We keep getting asked for a 4U rackmount server case by small integrators who build render and compute nodes from ordinary PC parts and want liquid cooling in the rack. I'd like us to make one, sold empty, about 3,000 a year. It must take boards up to EATX (305 x 330 mm), a standard ATX power supply (150 x 86 mm face), eight full-height cards and at least three 3.5-inch drives. It also needs room for a sealed cooler with a 360 mm radiator: 400 x 122 mm, 55 mm deep with its three 120 mm fans. The case's own 12 V airflow should carry off 250 W with the air no more than 15 K warmer.

It goes in a 19-inch EIA-310 rack with a 450 mm opening and stands on a shelf, so no slides. Keep it within 520 mm behind the posts and 50 mm in front, because cabinet doors have to shut. Under 7 kg without the lid, please. One person pulls it out from the front, so either side must take 200 N. Power, reset and two USB 3 ports belong at the front, locked away from passers-by; the lock should hold against a 100 N tug. Pressing 100 N on the board's supports mustn't sink them more than 1 mm. A plug pushed into a card with 40 N should load the case and not the board, and a 100 N push on the drives shouldn't bend their mounting.

Leave the lid out. It will be drawn later in 1 mm sheet, so just give it a seat and M3 threads. Aim for €80 a case ex works. Other cases in our range can share small parts, but new tooling has to pay back within two years.

# The design

## What has to fit between the posts

The rack fixes a 482.6 mm panel, 177 mm height and hole columns 465.1 mm apart. I make the tub 436 mm wide outside and 434 mm inside. Bezel cheeks and ear legs bring it to 442 mm, which leaves 4 mm a side in the 450 mm opening.

Depth is a stack. The board starts 19 mm from the rear and ends at 349 mm. The front frame's inner face is at 449 mm, so a 55 mm radiator starts at 394 mm. That leaves 45 mm behind it for hoses and leads.

| Choice | Taken | Alternative and why it loses |
|---|---|---|
| Power supply | on its side beside the board: 305 + 86 = 391 mm | flat: 305 + 150 = 455 mm, wider than the tub |
| Drives | hung from a crossbar above the board, one more on the left wall | cage behind the radiator: 349 + 147 + 55 = 551 mm, over the 520 limit |
| Rear fans | two of 80 mm | one of 120 mm: only 105 mm of height is left above the I/O frame. Two of 92 mm need 184 mm; there are 165 mm between supply and slot frame |
| Front door | hinged at the bottom, top edge about 155 mm from the pivots | hinged at the side: swings some 430 mm into the aisle |
| Sheet | 1.0 mm | 1.2 mm: about 5.5 kg of the case is 1 mm sheet, so 1.1 kg more and past 7 kg |

## A tub closed by two panels and two bars

The tub is an open U. Front and rear panels are riveted in to square it, and two removable crossbars keep the walls from spreading. The floor lies flat on the shelf with every rivet head countersunk, so load on the board posts goes straight down.

The walls step in by 1 mm near the top, so the lid's sides can lie flush. Rims at 174.5 mm carry the lid, and its front edge slides into a 2 mm slot between front frame and bezel. Six M3 threads hold it.

## Cards that push on the case

The slot frame is set 17 mm into the case. Each bracket's top tab lies on a tapped ledge, and its tip goes behind a small raised bridge. The frame is screwed to the rear panel at the top, and its foot shares three floor rivets with the panel. A plug's push therefore reaches the floor without passing through the board.

## Getting the supply in

The supply stands on raised pads and slides back to a separate plate that holds the ATX hole pattern. For another screw pattern inside the same window, only that plate changes. The card bar lifts off to let the supply down.

## Drives over the board

The drive bar is a 94 mm tray with 10 mm raised edges and inward lips. With 100 N at mid-span, M = 100 × 407 / 4 = 10,200 N mm. The section has I ≈ 1,000 mm⁴ with 8.15 mm to the far edge, so the stress is about 82 MPa against 270, a typical yield for DX51D; its standard guarantees none. Three 3.5-inch drives fit beneath it, connectors to the rear.

## Front: radiator, lock and grips

Slots of 5.4 mm pass 5 mm fan screws at 105 mm spacing. Buttons and sockets sit in a strip above the radiator. The mesh door covers them, and a quarter-turn cam goes 3.5 mm behind the head of a fixed keeper. Opened, the door stops level on two toes with its face 3 mm above the case's underside, so it stays within its own 4U.

Each handle is a 7 x 14 mm aluminium bar with its legs 143 mm apart. For 200 N at the middle with hinged ends, 200 × 143 / 4 / 97 mm³ = 74 MPa against 110. The legs miss the rack slots, and the four outermost slots lie clear of the grips for a driver.

## Making 3,000 a year

The €80 aim and the payback rule keep dedicated dies off the large panels. They are turret-punched and bent with standard tools. Dies go only to small pieces with high counts that other cases can share.

| Piece | Material | Process and what it asks |
|---|---|---|
| Tub, rear panel, slot frame, bars, supply and side plates | galvanised DX51D, 1.0 | turret, then brake where bent; inside radius 1 mm, holes clear of bends, tapped collars for threads |
| Front frame, bezel, door | DC01, 1.0 | turret, brake, black powder coat; earth contacts and close holes masked |
| Slot covers (24,000) | DX51D, 0.8 | progressive die; one bend |
| Seats (12,000) | DX51D, 1.0 | progressive die; one bend |
| Ears (6,000) | DC01, 2.0 | progressive die, powder coat |
| Handles (6,000) | 6061-T4 | bent bar, ends drilled and tapped, powder coat; no die |
| USB bracket | DX51D, 2.0 | laser, tumbled |
| Cam | S235, 2.0 | laser, tumbled, zinc |
| Keeper | 11SMnPb30 | turned, zinc |

Bought: fans and guards, lock, buttons, USB sockets and leads, clinch nuts, standoffs, blind rivets, pivot rivets, washers and screws.

## Order of assembly

1. Clinch posts and nuts into the tub.
2. Build up the rear panel with supply plate, slot frame, fans and guards.
3. Build up the front frame with nuts, buttons, keeper and USB bracket.
4. Rivet both panels and the four seats into the tub.
5. Fit the lock to the door, rivet the door into the bezel over its wave washers, and slide both on with the lock open.
6. Screw handles to ears, and ears through bezel and wall into the front frame's nuts.
7. Fit covers, brass standoffs and side plate; lay the harness; fit the bars last.

## Check against the brief

| Target | Verdict |
|---|---|
| 19-inch 4U, 450 opening | met: 482.6 x 177, 442 wide between the posts |
| 520 behind, 50 in front of posts | met: about 465 with screw heads; 38 to the grips |
| Under 7 kg without lid | met: 6.2 kg |
| Board, supply, eight cards | met for board and supply in size, with the supply's cooling still open (see below); missed for eight cards on one board: there are eight card openings, but a 305 mm wide board has room for only seven slots, so the eighth serves the second half of a wide card. Question for the buyer: is that enough, or must the case also take a wider board with eight slots? One slot more makes 305 + 20 = 325 mm, and the tub has 331 mm from the board's left edge to the right wall. Still to be worked out are that board's hole pattern and the posts for its eighth slot, which lies 16 mm outside the last ones |
| Three or more 3.5-inch drives | met: three under the bar; a fourth on the wall clears its neighbour by only 0.7 mm and needs angled plugs, with the radiator 13.5 mm from its connectors |
| Radiator 400 x 122 x 55 | met, if set 0.5 to 2 mm right of the slots' centre so it clears the left ear screws; leads go behind it |
| 250 W at 15 K | to be tested: needs 250 / (1.2 × 1005 × 15) = 13.8 l/s; I estimate 17 l/s and 12 K |
| 200 N on either side | met by calculation: handle 74 of 110 MPa; four M4 screws share the ear's load at 50 N each |
| 100 N tug on the lock | to be tested: cam about 137 of 235 MPa, but the 1 mm sheet round the keeper must be tried |
| 100 N on board supports, 1 mm | met on a flat shelf |
| 40 N plug | path met; strength to be tested, as the bridge reaches about 230 of 270 MPa if it takes it all |
| 100 N on drives | met for a push at the drive bar's middle, 82 of 270 MPa; to be tested for a push on a drive's overhanging end, which twists the bar, and on the wall, about 220 of 270 MPa; missed for 2.5-inch drives in the card bar's slots (see below) |
| Front controls behind a lock | met |
| Lid seat and M3 threads | met: six threads |
| €80, two-year payback | not costed; standard tooling, shared small parts and bent-bar handles serve it. Still to be priced before release: the whole case, and the three dies against what each saves over two years' 6,000 cases |

Trade-offs I accept, except where a point is marked open:

- **Shelf only.** Hung by its ears alone, the floor would sag by an estimated 2 mm.
- **Supply before board.** Between seat and fitted board there are 85.6 mm for an 86 mm supply, so it must lean slightly to go in afterwards.
- **Supply fan.** A bottom fan faces the wall 7.5 mm away. A supply that draws from its end suits the case better. Open: many standard supplies have a bottom fan, so one must be run at full load in the case. If it runs too hot, the supply plate's holes and opening must be turned by half a turn, so that the fan faces inward, and the sill notched for the two screws that then lie at the bottom.
- **Rear fans.** They have no flaps and no redundancy. With one stopped I estimate a 27 K rise.
- **Card bar.** It is no handrest: 100 N at its middle gives about 270 MPa where its deep rail ends. Open: it also has slots for 2.5-inch drives, and 100 N right at the rail's end gives 100 × 96.5 × 310.5 / 407 / 18 mm³ = about 410 MPa. These slots must be left out: raised edges would be in the way of the drives on top, and the supply leaves no room for deeper edges below. The drive bar and the side plate have holes for 2.5-inch drives too.
- **Open door.** It is no shelf: 50 N at the rim puts about 480 N on each pivot.

The model that follows is still laid out for the 305 mm board, with nothing done yet for a wider one. Its release waits for the buyer's answer on the eighth card and for the open points above.

design.py (build123d, millimetres) builds the pieces and their assembly, and ends with product, the parts list, where each made piece names the folder of its shop programs. Its other words: bodies: what moves as one, the first standing still; joins: how the copies of a body hold; joints: a tree, each at 0 in the pose drawn; after: joints that move first; holds_by: the pair that keeps a setting, or hand, or load; stops: copies that meet at the end of a range; cables: drawn only; order: each copy with the way it comes from, and how far; show: about six seconds of the product at work; set: formed after fitting; in_place: wound, tied or threaded where it sits; carries: the load of its use; yearly: how many are made in a year; spec: the ratings, loads, sizes and flows of such a product; tools: tool points with their payload. Part 1 of 2:

FILE: design.py
"""4U rackmount server chassis with a front radiator bay, lid off. The rear face is y = 0."""
from math import cos, pi, radians, sin, tan

from build123d import *


T = 1.0                     # sheet; every bend has an inside radius of one thickness
BEND = 2 * T                # from a flange's outer face to the start of its bend
COLLAR = 1.0                # height of a tapped collar: four M3 threads, as many as the hole's metal gives
M3_CLEAR, M4_CLEAR = 3.4, 4.5
RIVET_SINK = (3.2, 5.5, 120)    # countersinks: hole, mouth, cone
M3_SINK = (3.4, 4.8, 90)
M4_SINK = (4.6, 7.5, 90)
FAN_SINK = (5.2, 6.6, 90)
CLINCH_HOLE = 5.4           # for a self-clinching nut M4
STUD_HOLE = 4.2             # for a self-clinching standoff or nut M3
SIDES = (-1, 1)

# Tub
HALF = 218                  # half the width over the walls
INNER = HALF - T
WALL_H = 174.5              # a 1 mm lid on the rims passes 0.5 under the bezel
TUB_L = 450
RIM_W, RIM_L = 7.5, 435.5   # top flanges
JOGGLE_Z, JOGGLE_ANGLE = 158, 10    # the walls step in by one thickness for the lid, on a gentle slope
SLIT = 2
LID_SCREW_Z, LID_SCREW_Y, LID_SCREW_X = 168.5, (70, 362), 164   # the lid itself is left out
PADS = [(x, y) for x in (-192, -137) for y in (29, 65, 129)]    # the supply slides home level on them
PAD_D, PAD_H = 9, 2
RAIL_NUTS = [(y, 20) for y in (40, 130, 330, 410)]              # for fixed brackets: the body is too wide for slides, and stands on a shelf

# Board posts: ATX and EATX hole pattern, from the board's rear edge
BOARD_Y = 19.1              # ATX: the first row of holes stands 12.27 from the slot frame's inner face
FIRST_SLOT = 55             # middle of the bracket next to the I/O opening
FIRST_CARD = FIRST_SLOT - 7.16      # PCIe: the middle plane of its card
COL_A = FIRST_CARD + 126.03         # ATX: hole A, the board's datum
COL_B, COL_C, COL_F = COL_A - 78.74, COL_A - 124.46, COL_A - 281.94
BOARD_HOLES = [(COL_A, 10.16), (COL_C, 10.16), (COL_F, 33.02)] + [(x, y) for y in (165.1, 237.49, 322.58) for x in (COL_A, COL_C, COL_F)]
BRASS_POSTS = [(x, BOARD_Y + y) for x, y in BOARD_HOLES]
FLOOR_POSTS = BRASS_POSTS + [(COL_B, BOARD_Y + y) for y in (10.16, 165.1, 322.58)]
POST_H, BRASS_H = 6, 5

# Rear panel
REAR_SIDE, REAR_FOOT, REAR_TOP = 16, 16, 9      # depths of its flanges
REAR_TOP_HALF = 205
REAR_RIVETS = [(10, z) for z in (12, 80, 148)]
REAR_FLOOR_RIVETS = [(x, 8) for x in (-76, 44, 164)]
SILL_Z = 6
SUPPLY_WINDOW = (-209.5, -124.5, 152)           # left, right, top
RECESS_LEFT, RECESS_STEP, RECESS_RIGHT = -118.5, 46.5, 207.5
RECESS_LOW, RECESS_HIGH = 57.5, 119.5
RETURN_TOP, RETURN_DEPTH, RETURN_CHAMFER = 116, 15.5, 6
VENT, VENT_PITCH, VENT_FIRST = 5.5, (7.5, 7.75), (-114.5, 154)
VENT_BLOCKS = [(1, 0, 8, 1), (12, 0, 8, 1), (0, 1, 21, 8), (1, 9, 8, 1), (12, 9, 8, 1), (21, 1, 1, 2), (22, 0, 21, 3)]  # column, row, columns, rows

# Fans: 80 x 25, holes 71.5 apart
FAN, FAN_T, FAN_PITCH = 80, 25, 71.5
FAN_X, FAN_Z = (-82, 1), 118.5
FAN_HOLES = [(x + i * FAN_PITCH / 2, FAN_Z + k * FAN_PITCH / 2) for x in FAN_X for i in SIDES for k in SIDES]
WIRE = 1.6

# Supply plate: ATX PS/2 face, 150 x 86 on its side, four 6-32 screws
SUPPLY_X, SUPPLY_Z = -209.5, T + PAD_H
SUPPLY_HOLES = [(SUPPLY_X + x, SUPPLY_Z + z) for x, z in ((16, 144), (80, 144), (80, 6), (6, 30))]
SUPPLY_SCREWS = [(-202, 157), (-139, 157), (-120, 71.5)]
SUPPLY_CLEAR = 4
SUPPLY_HEAD_ROOM = 4.5      # the sill is notched for the head of the lowest 6-32 screw
SUPPLY_PLATE, SUPPLY_TAB = (-214, -123, 3.5, 161.5), 5  # left, right, bottom, top, and the third screw's tab
SUPPLY_OPENING, SUPPLY_CORNER = (-204.5, -128, 8, 141), 14
SUPPLY_LUG = (-199, 46)     # right edge and top of the land round the lower left screw

# Slot frame: ATX I/O opening 158.75 x 44.45, eight PCIe slots at 20.32
SLOT_Y = 17                 # its inner face
IO_W, IO_H, IO_BOTTOM = 158.75, 44.45, 8.8
IO_LEFT = COL_A - 131.98 - IO_W
IO_TOP = 59
FRAME_LEFT, FRAME_STEP, FRAME_RIGHT = -121, 42, 210
SLOT_PITCH = 20.32
SLOTS = [FIRST_SLOT + k * SLOT_PITCH for k in range(8)]
WINDOW_W, WINDOW_Z = 12.5, (16, 112)
LEDGE_Z, UPSTAND = 121.5, 9.5
FOOT_Z, FOOT_EDGE = 2 * T, 2.5                  # its foot lies on the rear panel's, under the same rivets
POCKET, POCKET_Z = (17.5, 2, 2.2), 9            # a bridge over each bracket's tip: length, width, height
SLOT_SCREWS = [(-105, 64), (10, 64), (75, 126.5), (180, 126.5)]

# Slot cover: PCIe full-height bracket, 120 x 18.42
COVER_T, COVER_W, COVER_L = 0.8, 18.42, 120
TIP_W, TIP_L, TIP_TAPER = 10.2, 7.3, 4
TAB_X, TAB_L = (-12, 7), 10.6
NOTCH_W, NOTCH_AT = 4.4, (-9.2, -5.1)
PERF_D, PERF_PITCH, PERF_ROWS, PERF_TOP = 3.4, (4, 4.7), 20, -12
COVER_HOLES = [(i * PERF_PITCH[0], PERF_TOP - (k + abs(i) / 2) * PERF_PITCH[1]) for i in (-1, 0, 1) for k in range(PERF_ROWS)]

# Seats and crossbars
SEAT_Z, SEAT_L, SEAT_W, SEAT_H = 159, 80, 17, 13     # a supply goes down between seat and board, and slides under the seat
SEAT_HOLE_X, SEAT_HOLE_Y = 203.5, 33
SEAT_RIVET_PITCH, SEAT_RIVET_DROP = 27.5, 6.5
CARD_BAR_Y, DRIVE_BAR_Y, BAR_HALF = 152, 321, 207.5
SEAT_RIVETS = [(y + k * SEAT_RIVET_PITCH, SEAT_Z - SEAT_RIVET_DROP) for y in (CARD_BAR_Y, DRIVE_BAR_Y) for k in (-1, 0, 1)]
SPARE_HOLES = [(CARD_BAR_Y + k * SEAT_RIVET_PITCH, SEAT_Z - SEAT_RIVET_DROP) for k in (2, 3, 4)]    # plain holes, left empty
PEG_D, PEG_H, PEG_NOTCH = 6, 5, 6.5
SMALL_DRIVE = (61.72, 76.6)                     # bottom holes of a 2.5-inch drive
LARGE_DRIVE = (95.25, 44.45, 76.2)              # bottom holes of a 3.5-inch drive
DRIVE_HOLE = 3.8
CARD_BAR_W, CARD_LIP = 87, 5.5
BIG_HOLE, BIG_PITCH = 31, 62.5
BAR_SLOT = (6.5, 4)
BAR_DRIVES = [-180 + k * 85.5 for k in range(4)]
BAR_SLOTS = [(x + dx, s * (SMALL_DRIVE[1] - BAR_SLOT[0] + BAR_SLOT[1]) / 2) for x in BAR_DRIVES for dx in (0, SMALL_DRIVE[0]) for s in SIDES]
BAR_SLOTS += [(x, s * 25.5) for x in (-109, 6, 38, 153) for s in SIDES]
RAIL_LEFT, RAIL_H = -107, 28
BRIDGE = (15, 6, 2.5)                           # guides for card holders: length, width, height
BRIDGES = [(SLOTS[-1] - k * SLOT_PITCH, -16.5) for k in range(15)]
RAIL_HOLES = [(x - SLOT_PITCH / 2, -20) for x, _ in BRIDGES[:-1]]
DRIVE_BAR_W, DRIVE_BAR_H, DRIVE_LIP = 94, 10, 5
CORNER_HOLE, CORNER_PITCH = 6, (386, 62)
DRIVE_ROWS = [SMALL_DRIVE[1] / 2 - y for y in (0, LARGE_DRIVE[2] - LARGE_DRIVE[1], LARGE_DRIVE[2])]
DRIVE_HOLES = [(x + dx, y) for x in (-179, -73.5, 63) for dx in (0, LARGE_DRIVE[0]) for y in DRIVE_ROWS]
DRIVE_HOLES += [(x + dx, y) for x in (43, 117) for dx in (0, SMALL_DRIVE[0]) for y in DRIVE_ROWS[::2]]

# Side drive plate, about its middle (y, z)
PLATE_AT, PLATE_POST = (307, 87), 8
PLATE_L, PLATE_WAIST, PLATE_H, PLATE_FLANGE = 168, 128, 104, 7
PLATE_BAY, PLATE_BIG_PITCH, HEAD_ROOM = (39, 27), 59, 8     # half heights of the cut-outs at its end and at its waist
PLATE_SCREWS = [(i * 77, k * 43.5) for i in SIDES for k in SIDES]
PLATE_HOLES = [(i * SMALL_DRIVE[1] / 2 + 17, k * SMALL_DRIVE[0] / 2) for i in SIDES for k in SIDES]
PLATE_HOLES += [(y + dy, k * SMALL_DRIVE[1] / 2) for y in (-69, 5) for dy in (0, SMALL_DRIVE[0]) for k in SIDES]
PLATE_NOTCHES = [(y - 44, k * LARGE_DRIVE[0] / 2) for y in (0, LARGE_DRIVE[2]) for k in SIDES]    # a 3.5-inch drive lies between the plate's screws

# Front frame: slots for three 120 mm fans or a 360 mm radiator, holes 105 apart
FRONT_FLANGE = 14
FRONT_H, FRONT_TOP, FRONT_TOP_HALF = WALL_H - 0.5, 15, 195      # the top flange stands out behind the bezel, and leads the lid in
FRONT_Y = TUB_L - 7         # line of its rivets and of the ear screws
FRONT_RIVETS = [(FRONT_Y, z) for z in (38.5, 138.5)]
FRONT_FLOOR_RIVETS = [(x, FRONT_Y) for x in (-180, -60, 60, 180)]
GRILLE_Z, RADIATOR_X, RADIATOR_FAN, RADIATOR_ROWS = 81.5, -13.5, 120, 105
FAN_SLOT, LONG_SLOT, LONG_PITCH = (24.5, 5.4), (19.5, 5.4), 22  # both pass a 5 mm fan screw; a fan slot takes the screws of two neighbours
FAN_SLOTS = [RADIATOR_X + (k - 1.5) * RADIATOR_FAN for k in range(4)]
LONG_SLOTS = [RADIATOR_X + (k // 4 - 1) * RADIATOR_FAN + (k % 4 - 1.5) * LONG_PITCH for k in range(13)]
SHORT_SLOT, SHORT_PITCH, SHORT_COUNT = (13, 3.2), (15.7, 5), (26, 19)
BUTTON_X, BUTTON_Z, BUTTON_D = (168, 189), 152, 12
USB_X, USB_Z, USB_POST = 125, 152, 14
USB_PORT, USB_SCREW, USB_EAR = 14.2, 31.5, 10.8     # half spacings of ports, bracket screws and socket screws
USB_BODY, USB_SHELL = (16, 8), (13.2, 5.8)          # USB 3.0 type A
USB_BRACKET, USB_T = (72, 18), 2                    # thick enough for a plug's push
KEEPER_Z = 149
KEEPER_NECK, KEEPER_HEAD = (8, 7), (18, 3)          # diameter, length
KEEPER_LEAD = 1                                     # chamfer that draws the cam behind the head

# Ears: EIA-310 rack 19, 4U
RACK_W, RACK_H, RACK_COLUMNS = 482.6, 177, 465.1
RACK_HOLES = [s * z for z in (6.35, 50.8, 82.55) for s in SIDES]
RACK_SLOT = (10.5, 7)
MID = RACK_H / 2
DEPTH = 465
EAR_T, EAR_SIDE, EAR_CORNER = 2, 28, 2
EAR_X = HALF + T
EAR_SCREWS = (-72.5, -12.5, 12.5, 72.5)     # they go into clinch nuts in the front frame
HANDLE_X, HANDLE_SCREWS = 228, (-71.5, 71.5)    # the legs leave room for a 15 mm cup washer at each rack slot
EAR_SPARES = (-28.5, 28.5)                      # countersinks, left empty
HANDLE_BAR = (7, 14, 3)                         # thickness, width, edge radius
HANDLE_OUT, HANDLE_R = 36, 15                   # reach, and the radius of its centre line
HANDLE_THREAD, HANDLE_BORE = 8, 10.5

# Bezel
BEZEL_DEPTH, BEZEL_LIP = 28, 8

# Door, hinged at the bottom
DOOR_GAP = 0.7              # a wave washer, 1 high when free, is squeezed to this by the pivot's head: it brakes the door and bonds it, on bare metal
DOOR_HALF, DOOR_Z = HALF - DOOR_GAP, (7, 167.5)
DOOR_SIDE, DOOR_FOOT, DOOR_CORNER = 14, 6.5, 3
PIVOT_Y, PIVOT_Z, PIVOT_D = DEPTH - 9, 12, 5
PIVOT_HEAD, PIVOT_HOLE = (9, 1.5), PIVOT_D + 0.3
DOOR_SWING = 90
TOE_W, TOE_Z = 30, PIVOT_Z - (PIVOT_Y - TUB_L)  # two toes butt on the front frame and hold the open door level, within its own 4U
MESH, MESH_PITCH, MESH_FIRST = 5, (6.5, 5.6), (-196.5, 22)
MESH_BLOCKS = [(0, 0, 61, 16), (0, 16, 25, 6), (36, 16, 25, 6)]     # column, row, columns, rows
LOCK_Z, LOCK_D, LOCK_FLATS, LOCK_L = 128, 12, 10.6, 8
PLUG_D, SPIGOT_D, SPIGOT_FLATS = 8, 6, 4.4
CAM_T, CAM_W, CAM_REACH = 2, 12, 15.5           # 3.5 behind the keeper's head, 1.5 short of its neck
CAM_WASHER = 0.8                                # its washer covers the spigot's hole
CAM_Y = TUB_L + KEEPER_NECK[1] - 0.5            # its face toward the keeper's head

LOW, HIGH = (Align.CENTER, Align.CENTER, Align.MIN), (Align.CENTER, Align.CENTER, Align.MAX)
UP, DOWN, REAR, FRONT, RIGHT = (0, 0, 1), (0, 0, -1), (0, -1, 0), (0, 1, 0), (1, 0, 0)


def facing(points, normal):
    """Places at the points, with z along the normal."""
    return [Plane(point, z_dir=normal).location for point in points]


def on_walls(points, x, way=1):
    """Places at (y, z) on both walls, left first; z points outward, or inward if way is -1."""
    return [place for s in SIDES for place in facing([(s * x, y, z) for y, z in points], (s * way, 0, 0))]


def on_face(points, y, normal=REAR):
    return facing([(x, y, z) for x, z in points], normal)


def on_level(points, z, normal=UP):
    return facing([(x, y, z) for x, y in points], normal)


def between(x0, x1, y0, y1):
    """A rectangle in the current sketch, by its edges."""
    with Locations(((x0 + x1) / 2, (y0 + y1) / 2)):
        Rectangle(abs(x1 - x0), abs(y1 - y0))


def folded(plane, line, start, end, t=T):
    """A strip folded along a centre line, from start to end along the axis that is normal to the plane."""
    way = sum(plane.z_dir)
    with BuildPart() as strip:
        with BuildSketch(plane.offset(way * start)):
            with BuildLine():
                FilletPolyline(*line, radius=1.5 * t)
            trace(line_width=t)
        extrude(amount=end - start, dir=way * plane.z_dir)
    return strip.part


def holes(places, d, t=T):
    with Locations(*places):
        Cylinder(d / 2, t, align=HIGH, mode=Mode.SUBTRACT)


def collars(places, d):
    """Extruded and tapped holes; the collar stands away from the screw's head."""
    with Locations(*places):
        Cylinder((d + T) / 2, T + COLLAR, align=HIGH)
    holes(places, d, T + COLLAR)


def countersinks(places, sink, t=T):
    hole, mouth, cone = sink
    with Locations(*places):
        Cone(hole / 2, mouth / 2, (mouth - hole) / 2 / tan(radians(cone / 2)), align=HIGH, mode=Mode.SUBTRACT)
    holes(places, hole, t)


def bridges(places, size):
    """Strips that are cut along both sides and raised; they run along x of each place."""
    length, width, height = size
    ridge = [(-length / 2, 0), (height - length / 2, height), (length / 2 - height, height), (length / 2, 0)]
    with BuildPart() as bridge:
        with BuildSketch(Plane.XZ):
            Polygon(*ridge, *[(x, z - T) for x, z in reversed(ridge)], align=None)
        extrude(amount=width / 2, both=True)
    with Locations(*places):
        Box(length, width, T, align=HIGH, mode=Mode.SUBTRACT)
        add(bridge.part)


def perforate(opening, points):
    """A field of like openings at (x, z), through a sheet that lies at y = 0."""
    with BuildPart() as punch:
        extrude(Plane.XZ * opening, amount=2 * T, both=True)
    with Locations(*[(x, 0, z) for x, z in points]):
        add(punch.part, mode=Mode.SUBTRACT)


def vent_at(column, row):
    return VENT_FIRST[0] + column * VENT_PITCH[0], VENT_FIRST[1] - row * VENT_PITCH[1]


def grille_at(column, row):
    return (column - (SHORT_COUNT[0] - 1) / 2) * SHORT_PITCH[0], GRILLE_Z + (row - (SHORT_COUNT[1] - 1) / 2) * SHORT_PITCH[1]


def mesh_at(column, row):
    return MESH_FIRST[0] + (column + row % 2 / 2) * MESH_PITCH[0], MESH_FIRST[1] + row * MESH_PITCH[1]


def cells(blocks, at):
    return [at(c + i, r + k) for c, r, columns, rows in blocks for i in range(columns) for k in range(rows)]


WALL_RIVETS = on_walls(REAR_RIVETS + FRONT_RIVETS + SEAT_RIVETS, HALF)
FLOOR_RIVETS, LONG_RIVETS = on_level(FRONT_FLOOR_RIVETS, 0, DOWN), on_level(REAR_FLOOR_RIVETS, 0, DOWN)
EAR_HOLES = [(FRONT_Y, MID + z) for z in EAR_SCREWS]
LID_NUTS = [(y, LID_SCREW_Z) for y in LID_SCREW_Y]
REAR_LID_HOLES = on_face([(s * LID_SCREW_X, LID_SCREW_Z) for s in SIDES], 0)
PLATE_POSTS = [(PLATE_AT[0] + y, PLATE_AT[1] + z) for y, z in PLATE_SCREWS]
USB_POSTS = [(USB_X + s * USB_SCREW, USB_Z) for s in SIDES]
COVER_SCREWS = [(x + NOTCH_AT[0], SLOT_Y + NOTCH_AT[1]) for x in SLOTS]
POCKETS = [Plane((x, SLOT_Y, POCKET_Z), x_dir=RIGHT, z_dir=FRONT).location for x in SLOTS]
CARD_GUIDES = [Plane((x, -CARD_BAR_W / 2, z), x_dir=UP, z_dir=REAR).location for x, z in BRIDGES]


def make_tub():
    x, shoulder = HALF - T / 2, JOGGLE_Z - 2
    rim = [(x, shoulder), (x, JOGGLE_Z), (x - T, JOGGLE_Z + T / tan(radians(JOGGLE_ANGLE))), (x - T, WALL_H - T / 2), (INNER - RIM_W, WALL_H - T / 2)]
    with BuildPart() as tub:
        add(folded(Plane.XZ, [(-x, shoulder), (-x, T / 2), (x, T / 2), (x, shoulder)], 0, TUB_L))
        for s in SIDES:
            add(folded(Plane.XZ, [(s * u, z) for u, z in rim], 0, RIM_L))
            with BuildSketch(Plane.YZ.offset(s * x)):
                between(RIM_L + SLIT, TUB_L, shoulder, WALL_H - T)
            extrude(amount=T / 2, both=True)
        with Locations(*on_level(PADS, T)):
            Cone(PAD_D / 2 + PAD_H, PAD_D / 2, PAD_H, align=LOW)
        with Locations(*on_level(PADS, 0)):
            Cone(PAD_D / 2 + PAD_H, PAD_D / 2, PAD_H, align=LOW, mode=Mode.SUBTRACT)
        countersinks(WALL_RIVETS + FLOOR_RIVETS + LONG_RIVETS, RIVET_SINK)
        holes(on_level(FLOOR_POSTS, T), STUD_HOLE)
        holes(on_walls(RAIL_NUTS, HALF), CLINCH_HOLE)
        holes(on_walls(SPARE_HOLES + EAR_HOLES, HALF), M4_CLEAR)
        holes(on_walls(PLATE_POSTS, HALF)[:4] + on_walls(LID_NUTS, INNER), STUD_HOLE)
    return tub.part


def make_rear_panel():
    x, low, high = INNER - BEND, T + BEND, WALL_H - BEND
    vent, (screw_x, screw_z) = Rectangle(VENT, VENT), SUPPLY_HOLES[2]
    with BuildPart() as panel:
        with BuildSketch(Plane.XZ):
            between(-x, x, low, high)
            with BuildSketch(mode=Mode.SUBTRACT):
                between(*SUPPLY_WINDOW[:2], SILL_Z, SUPPLY_WINDOW[2])
                between(screw_x - SUPPLY_HEAD_ROOM, SUPPLY_WINDOW[1], screw_z - SUPPLY_HEAD_ROOM, SILL_Z)
                between(RECESS_LEFT, RECESS_RIGHT, SILL_Z, RECESS_LOW)
                between(RECESS_STEP - BEND, RECESS_RIGHT, SILL_Z, RECESS_HIGH)
                between(RECESS_STEP - BEND - T, RECESS_STEP, RETURN_TOP, RECESS_HIGH)
        extrude(amount=-T)
        for s in SIDES:
            add(folded(Plane.XY, [(s * (x - T), T / 2), (s * (INNER - T / 2), T / 2), (s * (INNER - T / 2), REAR_SIDE)], low + T, JOGGLE_Z - 2))
        add(folded(Plane.YZ, [(T / 2, low + T), (T / 2, 1.5 * T), (REAR_FOOT, 1.5 * T)], T - x, x - T))
        add(folded(Plane.YZ, [(T / 2, high - T), (T / 2, WALL_H - T / 2), (REAR_TOP, WALL_H - T / 2)], -REAR_TOP_HALF, REAR_TOP_HALF))
        add(folded(Plane.XY, [(RECESS_STEP - BEND - T, T / 2), (RECESS_STEP - T / 2, T / 2), (RECESS_STEP - T / 2, RETURN_DEPTH)], RECESS_LOW, RETURN_TOP))
        chamfer(panel.edges().filter_by(Axis.X).sort_by_distance((RECESS_STEP - T / 2, RETURN_DEPTH, RECESS_LOW))[0], RETURN_CHAMFER)
        countersinks(on_face(FAN_HOLES, 0), FAN_SINK)
        countersinks(on_face(SLOT_SCREWS, 0), M3_SINK)
        holes(on_face(SUPPLY_SCREWS, 0), M3_CLEAR)
        holes(on_walls(REAR_RIVETS, INNER) + on_level(REAR_FLOOR_RIVETS, T, DOWN), RIVET_SINK[0])
        collars(REAR_LID_HOLES, 3)
        perforate(vent, cells(VENT_BLOCKS, vent_at))
    return panel.part

def make_supply_plate():
    (left, right, bottom, top), (x, z) = SUPPLY_PLATE, SUPPLY_SCREWS[2]
    with BuildPart() as plate:
        with BuildSketch(Plane.XZ):
            between(left, right, bottom, top)
            between(right, x + SUPPLY_TAB, z - SUPPLY_TAB, z + SUPPLY_TAB)
            with BuildSketch(mode=Mode.SUBTRACT) as opening:
                between(*SUPPLY_OPENING)
                chamfer(opening.vertices().group_by(Axis.X)[-1].sort_by(Axis.Y)[0], SUPPLY_CORNER)
            between(left, SUPPLY_LUG[0], bottom, SUPPLY_LUG[1])
            with Locations(*SUPPLY_HOLES):
                Circle(SUPPLY_CLEAR / 2, mode=Mode.SUBTRACT)
        extrude(amount=-T)
        collars(on_face(SUPPLY_SCREWS, 0), 3)
    return plate.part

def make_slot_frame():
    y, left, right, low = SLOT_Y - T / 2, FRAME_LEFT + BEND, FRAME_RIGHT - BEND, FOOT_Z + BEND
    with BuildPart() as frame:
        with BuildSketch(Plane.XZ.offset(-SLOT_Y)):
            between(left, FRAME_STEP, low, IO_TOP - BEND - T)
            between(left, FRAME_STEP - SLIT, low, IO_TOP - BEND)
            between(FRAME_STEP, right, low, LEDGE_Z - BEND)
            with BuildSketch(mode=Mode.SUBTRACT):
                between(IO_LEFT, IO_LEFT + IO_W, IO_BOTTOM, IO_BOTTOM + IO_H)
                for x in SLOTS:
                    between(x - WINDOW_W / 2, x + WINDOW_W / 2, *WINDOW_Z)
        extrude(amount=T)
        for top, start, end in ((IO_TOP, left + SUPPLY_TAB, FRAME_STEP - SLIT), (LEDGE_Z, FRAME_STEP, right)):
            add(folded(Plane.YZ, [(y, top - BEND - T), (y, top - T / 2), (1.5 * T, top - T / 2), (1.5 * T, top + UPSTAND)], start, end))
        add(folded(Plane.YZ, [(y, low + T), (y, FOOT_Z + T / 2), (FOOT_EDGE, FOOT_Z + T / 2)], left + T, right - T))
        add(folded(Plane.XY, [(left + T, y), (FRAME_LEFT + T / 2, y), (FRAME_LEFT + T / 2, T)], low + T, IO_TOP - BEND - T))
        add(folded(Plane.XY, [(right - T, y), (FRAME_RIGHT - T / 2, y), (FRAME_RIGHT - T / 2, T)], low + T, LEDGE_Z - BEND - T))
        holes(on_level(REAR_FLOOR_RIVETS, FOOT_Z, DOWN), RIVET_SINK[0])
        bridges(POCKETS, POCKET)
        collars(on_face(SLOT_SCREWS, T) + on_level(COVER_SCREWS, LEDGE_Z), 3)
    return frame.part


def make_slot_cover():
    """The origin lies where the outer face meets the underside of the tab."""
    t, w = COVER_T, COVER_W / 2
    shoulder = TIP_L - COVER_L
    with BuildPart() as cover:
        with BuildSketch(Plane.XZ):
            Polygon((-w, -2), (-w, shoulder + TIP_TAPER), (-TIP_W / 2, shoulder), (-TIP_W / 2, -COVER_L), (TIP_W / 2, -COVER_L), (TIP_W / 2, shoulder),
                    (w, shoulder + TIP_TAPER), (w, -4), (TAB_X[1], -2), align=None)
            with Locations(*COVER_HOLES):
                Circle(PERF_D / 2, mode=Mode.SUBTRACT)
        extrude(amount=-t)
        add(folded(Plane.YZ, [(t / 2, -2), (t / 2, t / 2), (-TAB_L, t / 2)], -w, TAB_X[1], t))
        with BuildSketch():
            between(*TAB_X, -TAB_L, -1.5)
        extrude(amount=t)
        with BuildSketch():
            SlotCenterPoint((TAB_X[0], NOTCH_AT[1]), NOTCH_AT, NOTCH_W)
        extrude(amount=t, mode=Mode.SUBTRACT)
    return cover.part


SEAT_TAPS = on_level([(SEAT_HOLE_X - INNER, k * SEAT_HOLE_Y) for k in (-1, 0, 1)], 0)


def make_seat():
    """The origin lies at the wall, in the middle of the seat's top."""
    with BuildPart() as seat:
        add(folded(Plane.XZ, [(-SEAT_W, -T / 2), (-T / 2, -T / 2), (-T / 2, -SEAT_H)], -SEAT_L / 2, SEAT_L / 2))
        holes(facing([(0, k * SEAT_RIVET_PITCH, -SEAT_RIVET_DROP) for k in (-1, 0, 1)], RIGHT), RIVET_SINK[0])
        collars(SEAT_TAPS, 3)
    return seat.part


def make_card_bar():
    y = (CARD_BAR_W - T) / 2
    with BuildPart() as bar:
        add(folded(Plane.YZ, [(-y, T - CARD_LIP), (-y, T / 2), (y, T / 2), (y, T - CARD_LIP)], -BAR_HALF, BAR_HALF))
        with BuildSketch(Plane.XZ.offset(CARD_BAR_W / 2)):
            between(RAIL_LEFT, BAR_HALF, T - RAIL_H, T - CARD_LIP)
        extrude(amount=-T)
        with BuildSketch():
            with GridLocations(BIG_PITCH, 0, 6, 1):
                Circle(BIG_HOLE / 2)
            with Locations(*BAR_SLOTS):
                SlotOverall(*BAR_SLOT, rotation=90)
            with GridLocations(2 * SEAT_HOLE_X, 0, 2, 1):
                Circle(M3_CLEAR / 2)
            with GridLocations(2 * BAR_HALF, 2 * SEAT_HOLE_Y, 2, 2):    # notches for the pegs
                SlotCenterToCenter(2 * (BAR_HALF - SEAT_HOLE_X), PEG_NOTCH)
        extrude(amount=T, mode=Mode.SUBTRACT)
        bridges(CARD_GUIDES, BRIDGE)
        collars(on_face(RAIL_HOLES, -CARD_BAR_W / 2), 3)
    return bar.part


def make_drive_bar():
    y, top = (DRIVE_BAR_W - T) / 2, DRIVE_BAR_H - T / 2
    lip = DRIVE_BAR_W / 2 - DRIVE_LIP
    with BuildPart() as bar:
        add(folded(Plane.YZ, [(-lip, top), (-y, top), (-y, T / 2), (y, T / 2), (y, top), (lip, top)], -BAR_HALF, BAR_HALF))
        with BuildSketch():
            with Locations(*DRIVE_HOLES):
                Circle(DRIVE_HOLE / 2)
            with GridLocations(2 * SEAT_HOLE_X, 2 * SEAT_HOLE_Y, 2, 2):
                Circle(M3_CLEAR / 2)
            with GridLocations(*CORNER_PITCH, 2, 2):
                Circle(CORNER_HOLE / 2)
        extrude(amount=T, mode=Mode.SUBTRACT)
    return bar.part


def make_side_plate():
    """The origin lies in the middle of the face that bears on the posts."""
    end, waist, z = PLATE_L / 2, PLATE_WAIST / 2, (PLATE_H - T) / 2
    mouth, root = PLATE_BAY
    with BuildPart() as plate:
        add(folded(Plane.XZ, [(T - PLATE_FLANGE, z), (T / 2, z), (T / 2, -z), (T - PLATE_FLANGE, -z)], -end, end))
        with BuildSketch(Plane.YZ):
            for s in SIDES:
                Polygon((s * end, mouth), (s * waist, root), (s * waist, -root), (s * end, -mouth), align=None)
            with GridLocations(PLATE_BIG_PITCH, 0, 2, 1):
                Circle(BIG_HOLE / 2)
            with Locations(*PLATE_HOLES, *PLATE_SCREWS):
                Circle(M3_CLEAR / 2)
        extrude(amount=T, mode=Mode.SUBTRACT)
        with Locations(*[(0, y, z) for y, z in PLATE_NOTCHES]):     # a 3.5-inch drive's screws, with room for their heads
            Box(2 * T, DRIVE_HOLE, DRIVE_HOLE, mode=Mode.SUBTRACT)
        with Locations(*[(-T, y, z / abs(z) * PLATE_H / 2) for y, z in PLATE_NOTCHES]):
            Box(2 * BEND, HEAD_ROOM, 2 * (BEND + T), mode=Mode.SUBTRACT)
    return plate.part


def make_front_frame():
    """The origin lies under the middle of the front face."""
    x, low, high = INNER - BEND, T + BEND, FRONT_H - BEND
    slot = SlotOverall(*SHORT_SLOT)
    with BuildPart() as frame:
        with BuildSketch(Plane.XZ):
            between(-x, x, low, high)
        extrude(amount=T)
        for s in SIDES:
            add(folded(Plane.XY, [(s * (x - T), -T / 2), (s * (INNER - T / 2), -T / 2), (s * (INNER - T / 2), -FRONT_FLANGE)], low + T, high - T))
        add(folded(Plane.YZ, [(-T / 2, low + T), (-T / 2, 1.5 * T), (-FRONT_FLANGE, 1.5 * T)], T - x, x - T))
        add(folded(Plane.YZ, [(-T / 2, high - T), (-T / 2, FRONT_H - T / 2), (-FRONT_TOP, FRONT_H - T / 2)], -FRONT_TOP_HALF, FRONT_TOP_HALF))
        holes(on_walls([(y - TUB_L, z) for y, z in FRONT_RIVETS], INNER), RIVET_SINK[0])
        holes(on_level([(u, y - TUB_L) for u, y in FRONT_FLOOR_RIVETS], T, DOWN), RIVET_SINK[0])
        holes(on_walls([(y - TUB_L, z) for y, z in EAR_HOLES], INNER), CLINCH_HOLE)
        with BuildSketch(Plane.XZ):
            for size, columns in ((FAN_SLOT, FAN_SLOTS), (LONG_SLOT, LONG_SLOTS)):
                with Locations(*[(u, GRILLE_Z) for u in columns]), GridLocations(0, RADIATOR_ROWS, 1, 2):
                    SlotOverall(*size)
            with Locations(*[(u, BUTTON_Z) for u in BUTTON_X]):
                Circle(BUTTON_D / 2 + 0.15)
            with Locations((USB_X, USB_Z)), GridLocations(2 * USB_PORT, 0, 2, 1):
                Rectangle(USB_SHELL[0] + 0.8, USB_SHELL[1] + 0.8)
            with Locations(*USB_POSTS):
                Circle(STUD_HOLE / 2)
            with Locations((0, KEEPER_Z)):
                Circle(M4_CLEAR / 2)
        extrude(amount=T, mode=Mode.SUBTRACT)
        perforate(slot, cells([(0, 0, *SHORT_COUNT)], grille_at))
    return frame.part


def make_bezel():
    """The origin lies under the middle of the front edge."""
    x, z = HALF + T / 2, RACK_H - T / 2
    with BuildPart() as bezel:
        add(folded(Plane.XZ, [(-x, 0), (-x, z), (x, z), (x, 0)], -BEZEL_DEPTH, -BEND))
        add(folded(Plane.YZ, [(-BEND - T, z), (-T / 2, z), (-T / 2, RACK_H - BEZEL_LIP)], BEND + T - HALF, HALF - BEND - T))
        holes(on_walls([(y - DEPTH, z) for y, z in EAR_HOLES], EAR_X), M4_CLEAR)
        countersinks(on_walls([(PIVOT_Y - DEPTH, PIVOT_Z)], EAR_X), M3_SINK)
    return bezel.part


DOOR_EYES = on_walls([(PIVOT_Y - DEPTH, PIVOT_Z)], DOOR_HALF)


def make_door():
    """The origin lies under the middle of the front face."""
    x, (bottom, top) = DOOR_HALF - BEND, DOOR_Z
    toe, hole = x - T - TOE_W, Circle(MESH / 2)
    with BuildPart() as door:
        with BuildSketch(Plane.XZ):
            between(-x, x, bottom + BEND + T, top - BEND)
            for s in SIDES:
                between(s * toe, s * (x - T), TOE_Z, bottom + BEND + T)
            with Locations((0, LOCK_Z)):
                add(double_d(LOCK_D + 0.3, LOCK_FLATS + 0.3), mode=Mode.SUBTRACT)
        extrude(amount=T)
        for s in SIDES:
            add(folded(Plane.XY, [(s * (x - T), -T / 2), (s * (DOOR_HALF - T / 2), -T / 2), (s * (DOOR_HALF - T / 2), -DOOR_SIDE)], bottom, top - BEND - T))
        chamfer(door.edges().filter_by(Axis.X).group_by(Axis.Y)[0].group_by(Axis.Z)[0], DOOR_CORNER)
        # The top flange meets the front frame when the door is shut.
        add(folded(Plane.YZ, [(-T / 2, top - BEND - T), (-T / 2, top - T / 2), (TUB_L - DEPTH, top - T / 2)], T - x, x - T))
        add(folded(Plane.YZ, [(-T / 2, bottom + BEND + T), (-T / 2, bottom + T / 2), (-DOOR_FOOT, bottom + T / 2)], SLIT - toe, toe - SLIT))
        holes(DOOR_EYES, PIVOT_HOLE)
        perforate(hole, cells(MESH_BLOCKS, mesh_at))
    return door.part


EAR_W = RACK_W / 2 - EAR_X
EAR_SIDE_SINKS = facing([(EAR_T, FRONT_Y - DEPTH, z) for z in EAR_SCREWS], RIGHT)
EAR_FACE_SINKS = on_face([(HANDLE_X - EAR_X, z) for z in HANDLE_SCREWS + EAR_SPARES], -EAR_T)


def make_ear():
    """The origin lies at mid height, where the front face meets the face on the bezel."""
    with BuildPart() as ear:
        add(folded(Plane.XY, [(EAR_T / 2, -EAR_SIDE), (EAR_T / 2, -EAR_T / 2), (EAR_W, -EAR_T / 2)], -MID, MID, EAR_T))
        fillet(ear.edges().filter_by(Axis.Y).group_by(Axis.X)[-1] + ear.edges().filter_by(Axis.X).group_by(Axis.Y)[0], EAR_CORNER)
        with BuildSketch(Plane.XZ):
            with Locations(*[(RACK_COLUMNS / 2 - EAR_X, z) for z in RACK_HOLES]):
                SlotOverall(*RACK_SLOT)
        extrude(amount=EAR_T, mode=Mode.SUBTRACT)
        countersinks(EAR_SIDE_SINKS + EAR_FACE_SINKS, M4_SINK, EAR_T)
    return ear.part


def make_handle():
    (low, high), grip = HANDLE_SCREWS, HANDLE_OUT - HANDLE_BAR[0] / 2
    with BuildPart() as handle:
        with BuildLine(Plane.YZ):
            FilletPolyline((0, low), (grip, low), (grip, high), (0, high), radius=HANDLE_R)
        with BuildSketch(Plane((0, 0, low), x_dir=UP, z_dir=FRONT)):
            RectangleRounded(*HANDLE_BAR)
        sweep()
        places = on_face([(0, z) for z in HANDLE_SCREWS], 0)
        holes(places, 4, HANDLE_THREAD)     # tapped M4
        holes(places, 3.3, HANDLE_BORE)
    return handle.part


def make_usb_bracket():
    with BuildPart() as bracket:
        with BuildSketch():
            RectangleRounded(*USB_BRACKET, 2)
            for s in SIDES:
                with Locations((s * USB_PORT, USB_BODY[1] / 2 + 0.2)):
                    Rectangle(USB_BODY[0] + 0.4, USB_BRACKET[1], align=(Align.CENTER, Align.MAX), mode=Mode.SUBTRACT)
                with Locations((s * USB_PORT, 0)), GridLocations(2 * USB_EAR, 0, 2, 1):
                    Circle(1.2, mode=Mode.SUBTRACT)
            with GridLocations(2 * USB_SCREW, 0, 2, 1):
                Circle(M3_CLEAR / 2, mode=Mode.SUBTRACT)
        extrude(amount=USB_T)
    return bracket.part


def double_d(d, flats):
    with BuildSketch() as shape:
        Circle(d / 2)
        Rectangle(flats, d, mode=Mode.INTERSECT)
    return shape.sketch


def make_cam():
    with BuildPart() as cam:
        with BuildSketch():
            SlotArc(Edge.make_line((0, 0), (0, CAM_REACH - CAM_W / 2)), CAM_W)
            add(double_d(SPIGOT_D + 0.15, SPIGOT_FLATS + 0.15), mode=Mode.SUBTRACT)
        extrude(amount=CAM_T)
    return cam.part


def make_keeper():  # the cam turns behind its head
    """The neck's end lies at z = 0."""
    with BuildPart() as keeper:
        Cylinder(KEEPER_NECK[0] / 2, KEEPER_NECK[1], align=LOW)
        with Locations((0, 0, KEEPER_NECK[1])):
            Cylinder(KEEPER_HEAD[0] / 2, KEEPER_HEAD[1], align=LOW)
        chamfer(keeper.edges().filter_by(GeomType.CIRCLE).group_by(Axis.Z)[-1], 0.3)
        chamfer(keeper.edges().filter_by(GeomType.CIRCLE).group_by(Axis.Z)[1].sort_by(SortBy.RADIUS)[-1], KEEPER_LEAD)
        Hole(2)     # tapped M4
    return keeper.part


# Bought parts

def make_tube(d, bore, start, end):
    with BuildPart() as tube:
        with BuildSketch(Plane.XY.offset(start)):
            Circle(d / 2)
            Circle(bore / 2, mode=Mode.SUBTRACT)
        extrude(amount=end - start)
    return tube.part


def cross_recess(z, size, depth):
    with BuildSketch(Plane.XY.offset(z)) as cross:
        Rectangle(size, size / 4)
        Rectangle(size / 4, size)
    extrude(cross.sketch, amount=-depth, mode=Mode.SUBTRACT)


def make_pan_screw(d, length, head_d, head_h):
    with BuildPart() as screw:
        Cylinder(head_d / 2, head_h, align=LOW)
        fillet(screw.edges().sort_by(Axis.Z)[-1], head_h / 2)
        Cylinder(d / 2, length, align=HIGH)
        cross_recess(head_h, d, head_h / 2)
    return screw.part


def make_flat_screw(d, length, sink):
    with BuildPart() as screw:
        Cone(d / 2, sink[1] / 2, (sink[1] - d) / 2, align=HIGH)
        Cylinder(d / 2, length, align=HIGH)
        cross_recess(0, 0.7 * d, 1.2)
    return screw.part


def make_rivet(sheets):
    """A countersunk blind rivet, as set."""
    with BuildPart() as rivet:
        Cone(1.5, RIVET_SINK[1] / 2, (RIVET_SINK[1] / 2 - 1.5) * tan(radians(30)), align=HIGH)
        Cylinder(1.5, sheets * T + 2.5, align=HIGH)
        with Locations((0, 0, -sheets * T)):
            Cylinder(2.2, 1.5, align=HIGH)
        Hole(0.8)
    return rivet.part


def make_pivot():  # the door turns on its shoulder
    """A shoulder rivet, as set flush in the bezel's countersink at z = 0."""
    tail, mouth, _ = M3_SINK
    with BuildPart() as pivot:
        Cone(tail / 2, mouth / 2, (mouth - tail) / 2, align=HIGH)
        Cylinder(tail / 2, T, align=HIGH)
        with Locations((0, 0, -T)):
            Cylinder(PIVOT_D / 2, DOOR_GAP + T, align=HIGH)
        with Locations((0, 0, -DOOR_GAP - 2 * T)):
            Cylinder(PIVOT_HEAD[0] / 2, PIVOT_HEAD[1], align=HIGH)
    return pivot.part


def make_clinch_nut(d, hole, body, height):
    with BuildPart() as nut:
        Cylinder(body / 2, height, align=LOW)
        Cylinder(hole / 2, 0.9, align=HIGH)
        Hole(d / 2)
    return nut.part


def make_spacer(size, height, sides=None):
    """A male-female M3 spacer, round or hexagonal."""
    with BuildPart() as spacer:
        with BuildSketch():
            RegularPolygon(size / 2, sides, major_radius=False) if sides else Circle(size / 2)
        extrude(amount=height)
        Cylinder(1.5, 4, align=HIGH)
        holes([Pos(0, 0, height)], 3, height - 1)
    return spacer.part


def make_panel_nut():
    with BuildPart() as nut:
        with BuildSketch():
            RegularPolygon(7, 6, major_radius=False)
            Circle(6, mode=Mode.SUBTRACT)
        extrude(amount=2.5)
    return nut.part

def make_fan_frame():
    """A frame with closed corners; the outlet face lies at z = 0."""
    with BuildPart() as frame:
        with BuildSketch(Plane.XY, Plane.XY.offset(FAN_T - 4)):
            RectangleRounded(FAN, FAN, 4)
        extrude(amount=4)
        with BuildSketch():
            Circle(42)
            Rectangle(FAN, FAN, mode=Mode.INTERSECT)
            with GridLocations(FAN_PITCH, FAN_PITCH, 2, 2):
                Circle(4)
        extrude(amount=FAN_T)
        Hole(38.5)
        with GridLocations(FAN_PITCH, FAN_PITCH, 2, 2):
            Hole(2.15)
        with BuildSketch():
            Circle(16)
            Rectangle(78, 3, rotation=45)
            Rectangle(78, 3, rotation=-45)
        extrude(amount=3)
        Cylinder(4, 14, align=LOW)
    return frame.part


def make_fan_rotor():
    with BuildPart() as blade:
        with BuildSketch(Plane.YZ.offset(10)):
            with Locations((0, 14)):
                Rectangle(22, 1.2, rotation=45)
        extrude(amount=28)
        Cylinder(37.5, FAN_T, align=LOW, mode=Mode.INTERSECT)
    with BuildPart() as rotor:
        with Locations((0, 0, 3.1)):
            Cylinder(16, 21, align=LOW)
        with PolarLocations(0, 7):
            add(blade.part)
        Cylinder(4.05, 14.1, align=LOW, mode=Mode.SUBTRACT)
    return rotor.part

def make_fan_guard():
    eye = FAN_PITCH / 2 / cos(radians(45))
    with BuildPart() as leg:
        with BuildSketch(Plane.XZ):
            Polygon((6, 2.4), (40, 2.4), (44, 0), (eye - 3, 0), (eye - 3, WIRE), (44.5, WIRE), (40.5, 4), (6, 4), align=None)
        extrude(amount=WIRE / 2, both=True)
        with Locations((eye, 0)):
            Cylinder(4, WIRE, align=LOW)
        countersinks([Pos(eye, 0, WIRE)], FAN_SINK, WIRE)
    with BuildPart() as guard:
        with PolarLocations(0, 4, start_angle=45):
            add(leg.part)
        with Locations((0, 0, 4.4)):
            for radius in (8, 15.5, 23, 30.5, 38):
                Torus(radius, WIRE / 2)
    return guard.part


def make_button_body():
    """The panel's face lies at z = 0, the body below."""
    with BuildPart() as body:
        Cylinder(7, 1.5, align=LOW)
        Cylinder(BUTTON_D / 2, 14, align=HIGH)
        Cylinder(4, 17, align=HIGH)
        holes([Pos(0, 0, 1.5)], 9.1, 5.5)
    return body.part


def make_button_cap():
    with BuildPart() as cap:
        with Locations((0, 0, -2.5)):
            Cylinder(4.5, 5.5, align=LOW)
        fillet(cap.edges().sort_by(Axis.Z)[-1], 0.5)
    return cap.part


def make_button_socket():
    with BuildPart() as socket:
        Cylinder(5.75, 5, align=HIGH)
        Box(7, 3, 8, align=HIGH)
        holes([Pos()], 8, 3)
    return socket.part


def make_usb_socket():
    """The ears bear on z = 0; the mouth lies toward -z."""
    with BuildPart() as socket:
        with BuildSketch():
            SlotOverall(27, 7)
            with GridLocations(2 * USB_EAR, 0, 2, 1):
                Circle(0.85, mode=Mode.SUBTRACT)
        extrude(amount=-6.5)
        Box(*USB_BODY, 2 * USB_POST - 6)
        Box(12, 5, 14, align=LOW)
        Box(*USB_SHELL, USB_POST, align=HIGH)
        with BuildSketch(Plane.XY.offset(-USB_POST)):
            Rectangle(12.5, 5.1)
            with Locations((0, 1.2)):
                Rectangle(11.1, 1.8, mode=Mode.SUBTRACT)
        extrude(amount=8.5, mode=Mode.SUBTRACT)
    return socket.part


def make_lock_body():  # the door's face lies at z = 0
    with BuildPart() as body:
        Cone(8, 7, 2, align=LOW)
        extrude(double_d(LOCK_D, LOCK_FLATS), amount=-LOCK_L)
        Hole(PLUG_D / 2 + 0.05)
    return body.part


def make_lock_plug():  # its keys and wafers are not drawn
    shoulder = CAM_Y - DEPTH
    with BuildPart() as plug:
        with Locations((0, 0, 2)):
            Cylinder(PLUG_D / 2, 2 - shoulder, align=HIGH)
            Box(1.5, 5.5, 5, align=HIGH, mode=Mode.SUBTRACT)
        extrude(Pos(0, 0, shoulder) * double_d(SPIGOT_D, SPIGOT_FLATS), amount=0.1 - CAM_T)
        holes(facing([(0, 0, shoulder - CAM_T)], DOWN), 3, 6)
    return plug.part


def make_plug(width, height):
    with BuildPart() as plug:
        Box(width, 14, height, align=(Align.CENTER, Align.MAX, Align.MIN))
    return plug.part


def lead(colour, d, points, shift=0, twist=False):
    """A wire along the points, shifted sideways; a twisted one winds round them once in 40 mm."""
    path = Edge.make_spline([Vector(point) for point in points])
    steps = round(path.length / (10 if twist else 25))
    through = []
    for k in range(steps + 1):
        turn = k * pi / 2 * twist * (k < steps)
        point, way = path @ (k / steps), path % (k / steps)
        through.append(["case", list(point + Vector(shift * cos(turn), 0, 0) + way.cross(Vector(RIGHT)) * shift * sin(turn)), list(way)])
    return {"d": d, "finish": colour + " plastic", "through": through}


def coil(start, end):
    """The slack of a fan's lead, wound from one x to another."""
    y, z, radius, turns = FAN_COIL
    steps = round(8 * turns)
    return [(start + (end - start) * k / steps, y + radius * sin(k * pi / 4), z + radius * cos(k * pi / 4)) for k in range(steps + 1)]


FAN_COIL = (47, 33, 15, 2.25)   # y, z, radius, turns: fan leads of 300 reach the headers at the board's edges
USB_Y = TUB_L - USB_POST
SOCKET_Y = TUB_L - 14
TIE_AT = (39, 126, 12)
PLUG_Y = 58
USB_PLUG_X, HEADER_X, FAN_PLUG_X = -8, (14, 22, 30), (-60, 44)


def copies(name, first, last=None):
    return [f"{name}-{k}" for k in (range(first, last + 1) if last else range(1, first + 1))]


if __name__ == "__main__":
    seat, cover, ear, handle, pivot = make_seat(), make_slot_cover(), make_ear(), make_handle(), make_pivot()
    rivet, long_rivet, wave_washer = make_rivet(2), make_rivet(3), make_tube(10, 5.3, 0, 0.5)     # the washer is drawn flat
    clinch_nut, lid_nut, panel_nut = make_clinch_nut(4, CLINCH_HOLE, 7.9, 2), make_clinch_nut(3, STUD_HOLE, 6.3, 1.5), make_panel_nut()
    floor_post, plate_post, usb_post = (make_tube(STUD_HOLE, 3, 0, length) for length in (POST_H, PLATE_POST, USB_POST))
    brass_post, peg = make_spacer(5, BRASS_H, 6), make_spacer(PEG_D, PEG_H)
    screw, usb_screw = make_pan_screw(3, 5, 5.6, 2.4), make_pan_screw(2.2, 8, 4.2, 1.8)
    flat_screw, ear_screw, fan_screw = make_flat_screw(3, 5, M3_SINK), make_flat_screw(4, 8, M4_SINK), make_flat_screw(5, 12, FAN_SINK)
    fan_frame, fan_rotor, fan_guard = make_fan_frame(), make_fan_rotor(), make_fan_guard()
    button, button_cap, button_socket, usb_socket = make_button_body(), make_button_cap(), make_button_socket(), make_usb_socket()
    header_plug, fan_plug = make_plug(5, 2.5), make_plug(8, 5)
    rearward, forward = Rot(90, 0, 0), Rot(90, 180, 0)
    fans = [(x, FAN_Z) for x in FAN_X]
    buttons = [(x, BUTTON_Z) for x in BUTTON_X]
    bar_ends = [(s * SEAT_HOLE_X, k * SEAT_HOLE_Y) for s in SIDES for k in SIDES]
    assembly = Compound(children=[
        Location() * make_tub(),  # Tub-1
        Location() * make_rear_panel(),  # Rear panel-1
        Pos(0, T, 0) * make_supply_plate(),  # Supply plate-1
        Location() * make_slot_frame(),  # Slot frame-1
        *[Pos(x, SLOT_Y, LEDGE_Z) * cover for x in SLOTS],  # Slot cover
        *[Pos(s * INNER, y, SEAT_Z) * Rot(0, 0, 90 - s * 90) * seat for s in SIDES for y in (CARD_BAR_Y, DRIVE_BAR_Y)],  # Seat
        Pos(0, CARD_BAR_Y, SEAT_Z) * make_card_bar(),  # Card bar-1
        Pos(0, DRIVE_BAR_Y, SEAT_Z) * make_drive_bar(),  # Drive bar-1
        Pos(PLATE_POST - HALF, *PLATE_AT) * make_side_plate(),  # Side plate-1
        Pos(0, TUB_L, 0) * make_front_frame(),  # Front frame-1
        Pos(0, DEPTH, 0) * make_bezel(),  # Bezel-1
        Pos(0, DEPTH, 0) * make_door(),  # Door-1
        *[Pos(s * EAR_X, DEPTH, MID) * Rot(0, 90 - s * 90, 0) * ear for s in SIDES],  # Ear
        *[Pos(s * HANDLE_X, DEPTH, MID) * handle for s in SIDES],  # Handle
        Pos(USB_X, USB_Y, USB_Z) * rearward * make_usb_bracket(),  # USB bracket-1
        Pos(0, TUB_L, KEEPER_Z) * forward * make_keeper(),  # Keeper-1
        Pos(0, CAM_Y, LOCK_Z) * rearward * make_cam(),  # Cam-1
        *[place * pivot for place in on_walls([(PIVOT_Y, PIVOT_Z)], EAR_X)],  # Pivot
        *[place * wave_washer for place in on_walls([(PIVOT_Y, PIVOT_Z)], HALF, -1)],  # Wave washer
        *[place * rivet for place in WALL_RIVETS + FLOOR_RIVETS],  # Rivet
        *[place * long_rivet for place in LONG_RIVETS],  # Long rivet
        *[place * clinch_nut for place in on_walls(RAIL_NUTS, INNER, -1)],  # Rail nut
        *[place * clinch_nut for place in on_walls(EAR_HOLES, INNER - T, -1)],  # Ear nut
        *[place * lid_nut for place in on_walls(LID_NUTS, INNER - T, -1)],  # Lid nut
        *[place * floor_post for place in on_level(FLOOR_POSTS, 0)],  # Floor post
        *[place * brass_post for place in on_level(BRASS_POSTS, POST_H)],  # Brass standoff
        *[place * plate_post for place in on_walls(PLATE_POSTS, HALF, -1)[:4]],  # Plate post
        *[place * usb_post for place in on_face(USB_POSTS, TUB_L)],  # USB post
        *[Pos(x, CARD_BAR_Y + y, SEAT_Z) * peg for x, y in bar_ends],  # Peg
        *[place * screw for place in on_level(COVER_SCREWS, LEDGE_Z + COVER_T)],  # Screw
        *[Pos(s * SEAT_HOLE_X, CARD_BAR_Y, SEAT_Z + T) * screw for s in SIDES],  # Screw
        *[Pos(x, DRIVE_BAR_Y + y, SEAT_Z + T) * screw for x, y in bar_ends],  # Screw
        *[place * screw for place in on_walls(PLATE_POSTS, HALF - PLATE_POST - T, -1)[:4]],  # Screw
        *[place * screw for place in on_face(USB_POSTS, USB_Y - USB_T)],  # Screw
        *[place * screw for place in on_face(SUPPLY_SCREWS, 0)],  # Screw
        Pos(0, CAM_Y - CAM_T, LOCK_Z) * rearward * make_tube(9, 3.2, 0, CAM_WASHER),  # Cam washer-1
        Pos(0, CAM_Y - CAM_T - CAM_WASHER, LOCK_Z) * rearward * make_pan_screw(3, 6, 5.6, 2.4),  # Cam screw-1
        *[place * flat_screw for place in on_face(SLOT_SCREWS, 0)],  # Flat screw
        *[place * ear_screw for place in on_walls(EAR_HOLES, EAR_X + EAR_T)],  # Ear screw
        *[place * ear_screw for place in on_face([(s * HANDLE_X, MID + z) for s in SIDES for z in HANDLE_SCREWS], DEPTH - EAR_T)],  # Ear screw
        *[place * fan_screw for place in on_face(FAN_HOLES, 0) + on_face(FAN_HOLES, T + FAN_T + WIRE, FRONT)],  # Fan screw
        *[Pos(x, T, z) * forward * fan_frame for x, z in fans],  # Fan frame
        *[Pos(x, T, z) * forward * fan_rotor for x, z in fans],  # Fan rotor
        *[Pos(x, T + FAN_T, z) * forward * fan_guard for x, z in fans],  # Fan guard
        Pos(0, TUB_L - T, KEEPER_Z) * rearward * make_tube(12, 4.3, 0, 1),  # Keeper washer-1
        Pos(0, TUB_L - T - 1, KEEPER_Z) * rearward * make_pan_screw(4, 8, 8, 3.1),  # Keeper screw-1
        Pos(BUTTON_X[0], TUB_L, BUTTON_Z) * forward * button,  # Button-1
        Pos(BUTTON_X[0], TUB_L, BUTTON_Z) * forward * button_cap,  # Button cap-1
        Pos(BUTTON_X[1], TUB_L, BUTTON_Z) * forward * button,  # Power button-1
        Pos(BUTTON_X[1], TUB_L, BUTTON_Z) * forward * button_cap,  # Power cap-1
        *[Pos(x, TUB_L - T, z) * rearward * panel_nut for x, z in buttons],  # Panel nut
        Pos(0, DEPTH - T, LOCK_Z) * rearward * panel_nut,  # Panel nut-3
        Pos(BUTTON_X[0], SOCKET_Y, BUTTON_Z) * forward * button_socket,  # Reset socket-1
        Pos(BUTTON_X[1], SOCKET_Y, BUTTON_Z) * forward * button_socket,  # Power socket-1
        *[Pos(USB_X + s * USB_PORT, USB_Y, USB_Z) * rearward * usb_socket for s in SIDES],  # USB socket
        *[Pos(USB_X + s * USB_PORT + k * USB_EAR, USB_Y - USB_T, USB_Z) * rearward * usb_screw for s in SIDES for k in SIDES],  # USB screw
        Pos(0, DEPTH, LOCK_Z) * forward * make_lock_body(),  # Lock body-1
        Pos(0, DEPTH, LOCK_Z) * forward * make_lock_plug(),  # Lock plug-1
        Pos(USB_PLUG_X, PLUG_Y, T) * make_plug(24, 7),  # USB plug-1
        *[Pos(x, PLUG_Y, T) * header_plug for x in HEADER_X],  # Header plug
        *[Pos(x, PLUG_Y, T) * fan_plug for x in FAN_PLUG_X],  # Fan plug
        Pos(TIE_AT) * Rot(90, 0, -20) * make_tube(20, 18, -2, 2),  # Cable tie-1
    ])


def sheet(folder, material="galvanised steel DX51D", finish="zinc steel"):
    return {"folder": folder, "material": material, "finish": finish}


def thread(male, d, pitch, start, end):
    return [{"male": male, "d": d, "pitch": pitch, "from": [0, 0, start], "to": [0, 0, end]}]


def bought(name, finish, material, grams, threads=()):
    return {"bought": name, "finish": finish, "material": material, "grams": grams, "threads": list(threads)}


def put(names, way, travel=30):
    return {"put": names.split(", ") if isinstance(names, str) else names, "from": list(way), "travel": travel}


def both_sides(names, way=1):
    """The first half of the copies goes on at the left wall, the second at the right one."""
    half = len(names) // 2
    return [put(names[:half], (-way, 0, 0)), put(names[half:], (way, 0, 0))]


BLACK = "#1b1b1d paint"
FAN_NAME = "fan 80 x 25 12 V 3 W 45 CFM 65 Pa"
BUTTON_NAME = "push button switch 12 mm, momentary, 12 V 50 mA"
POWER_NAME = "push button switch 12 mm, momentary, 12 V 50 mA, with LED 5 V 10 mA"
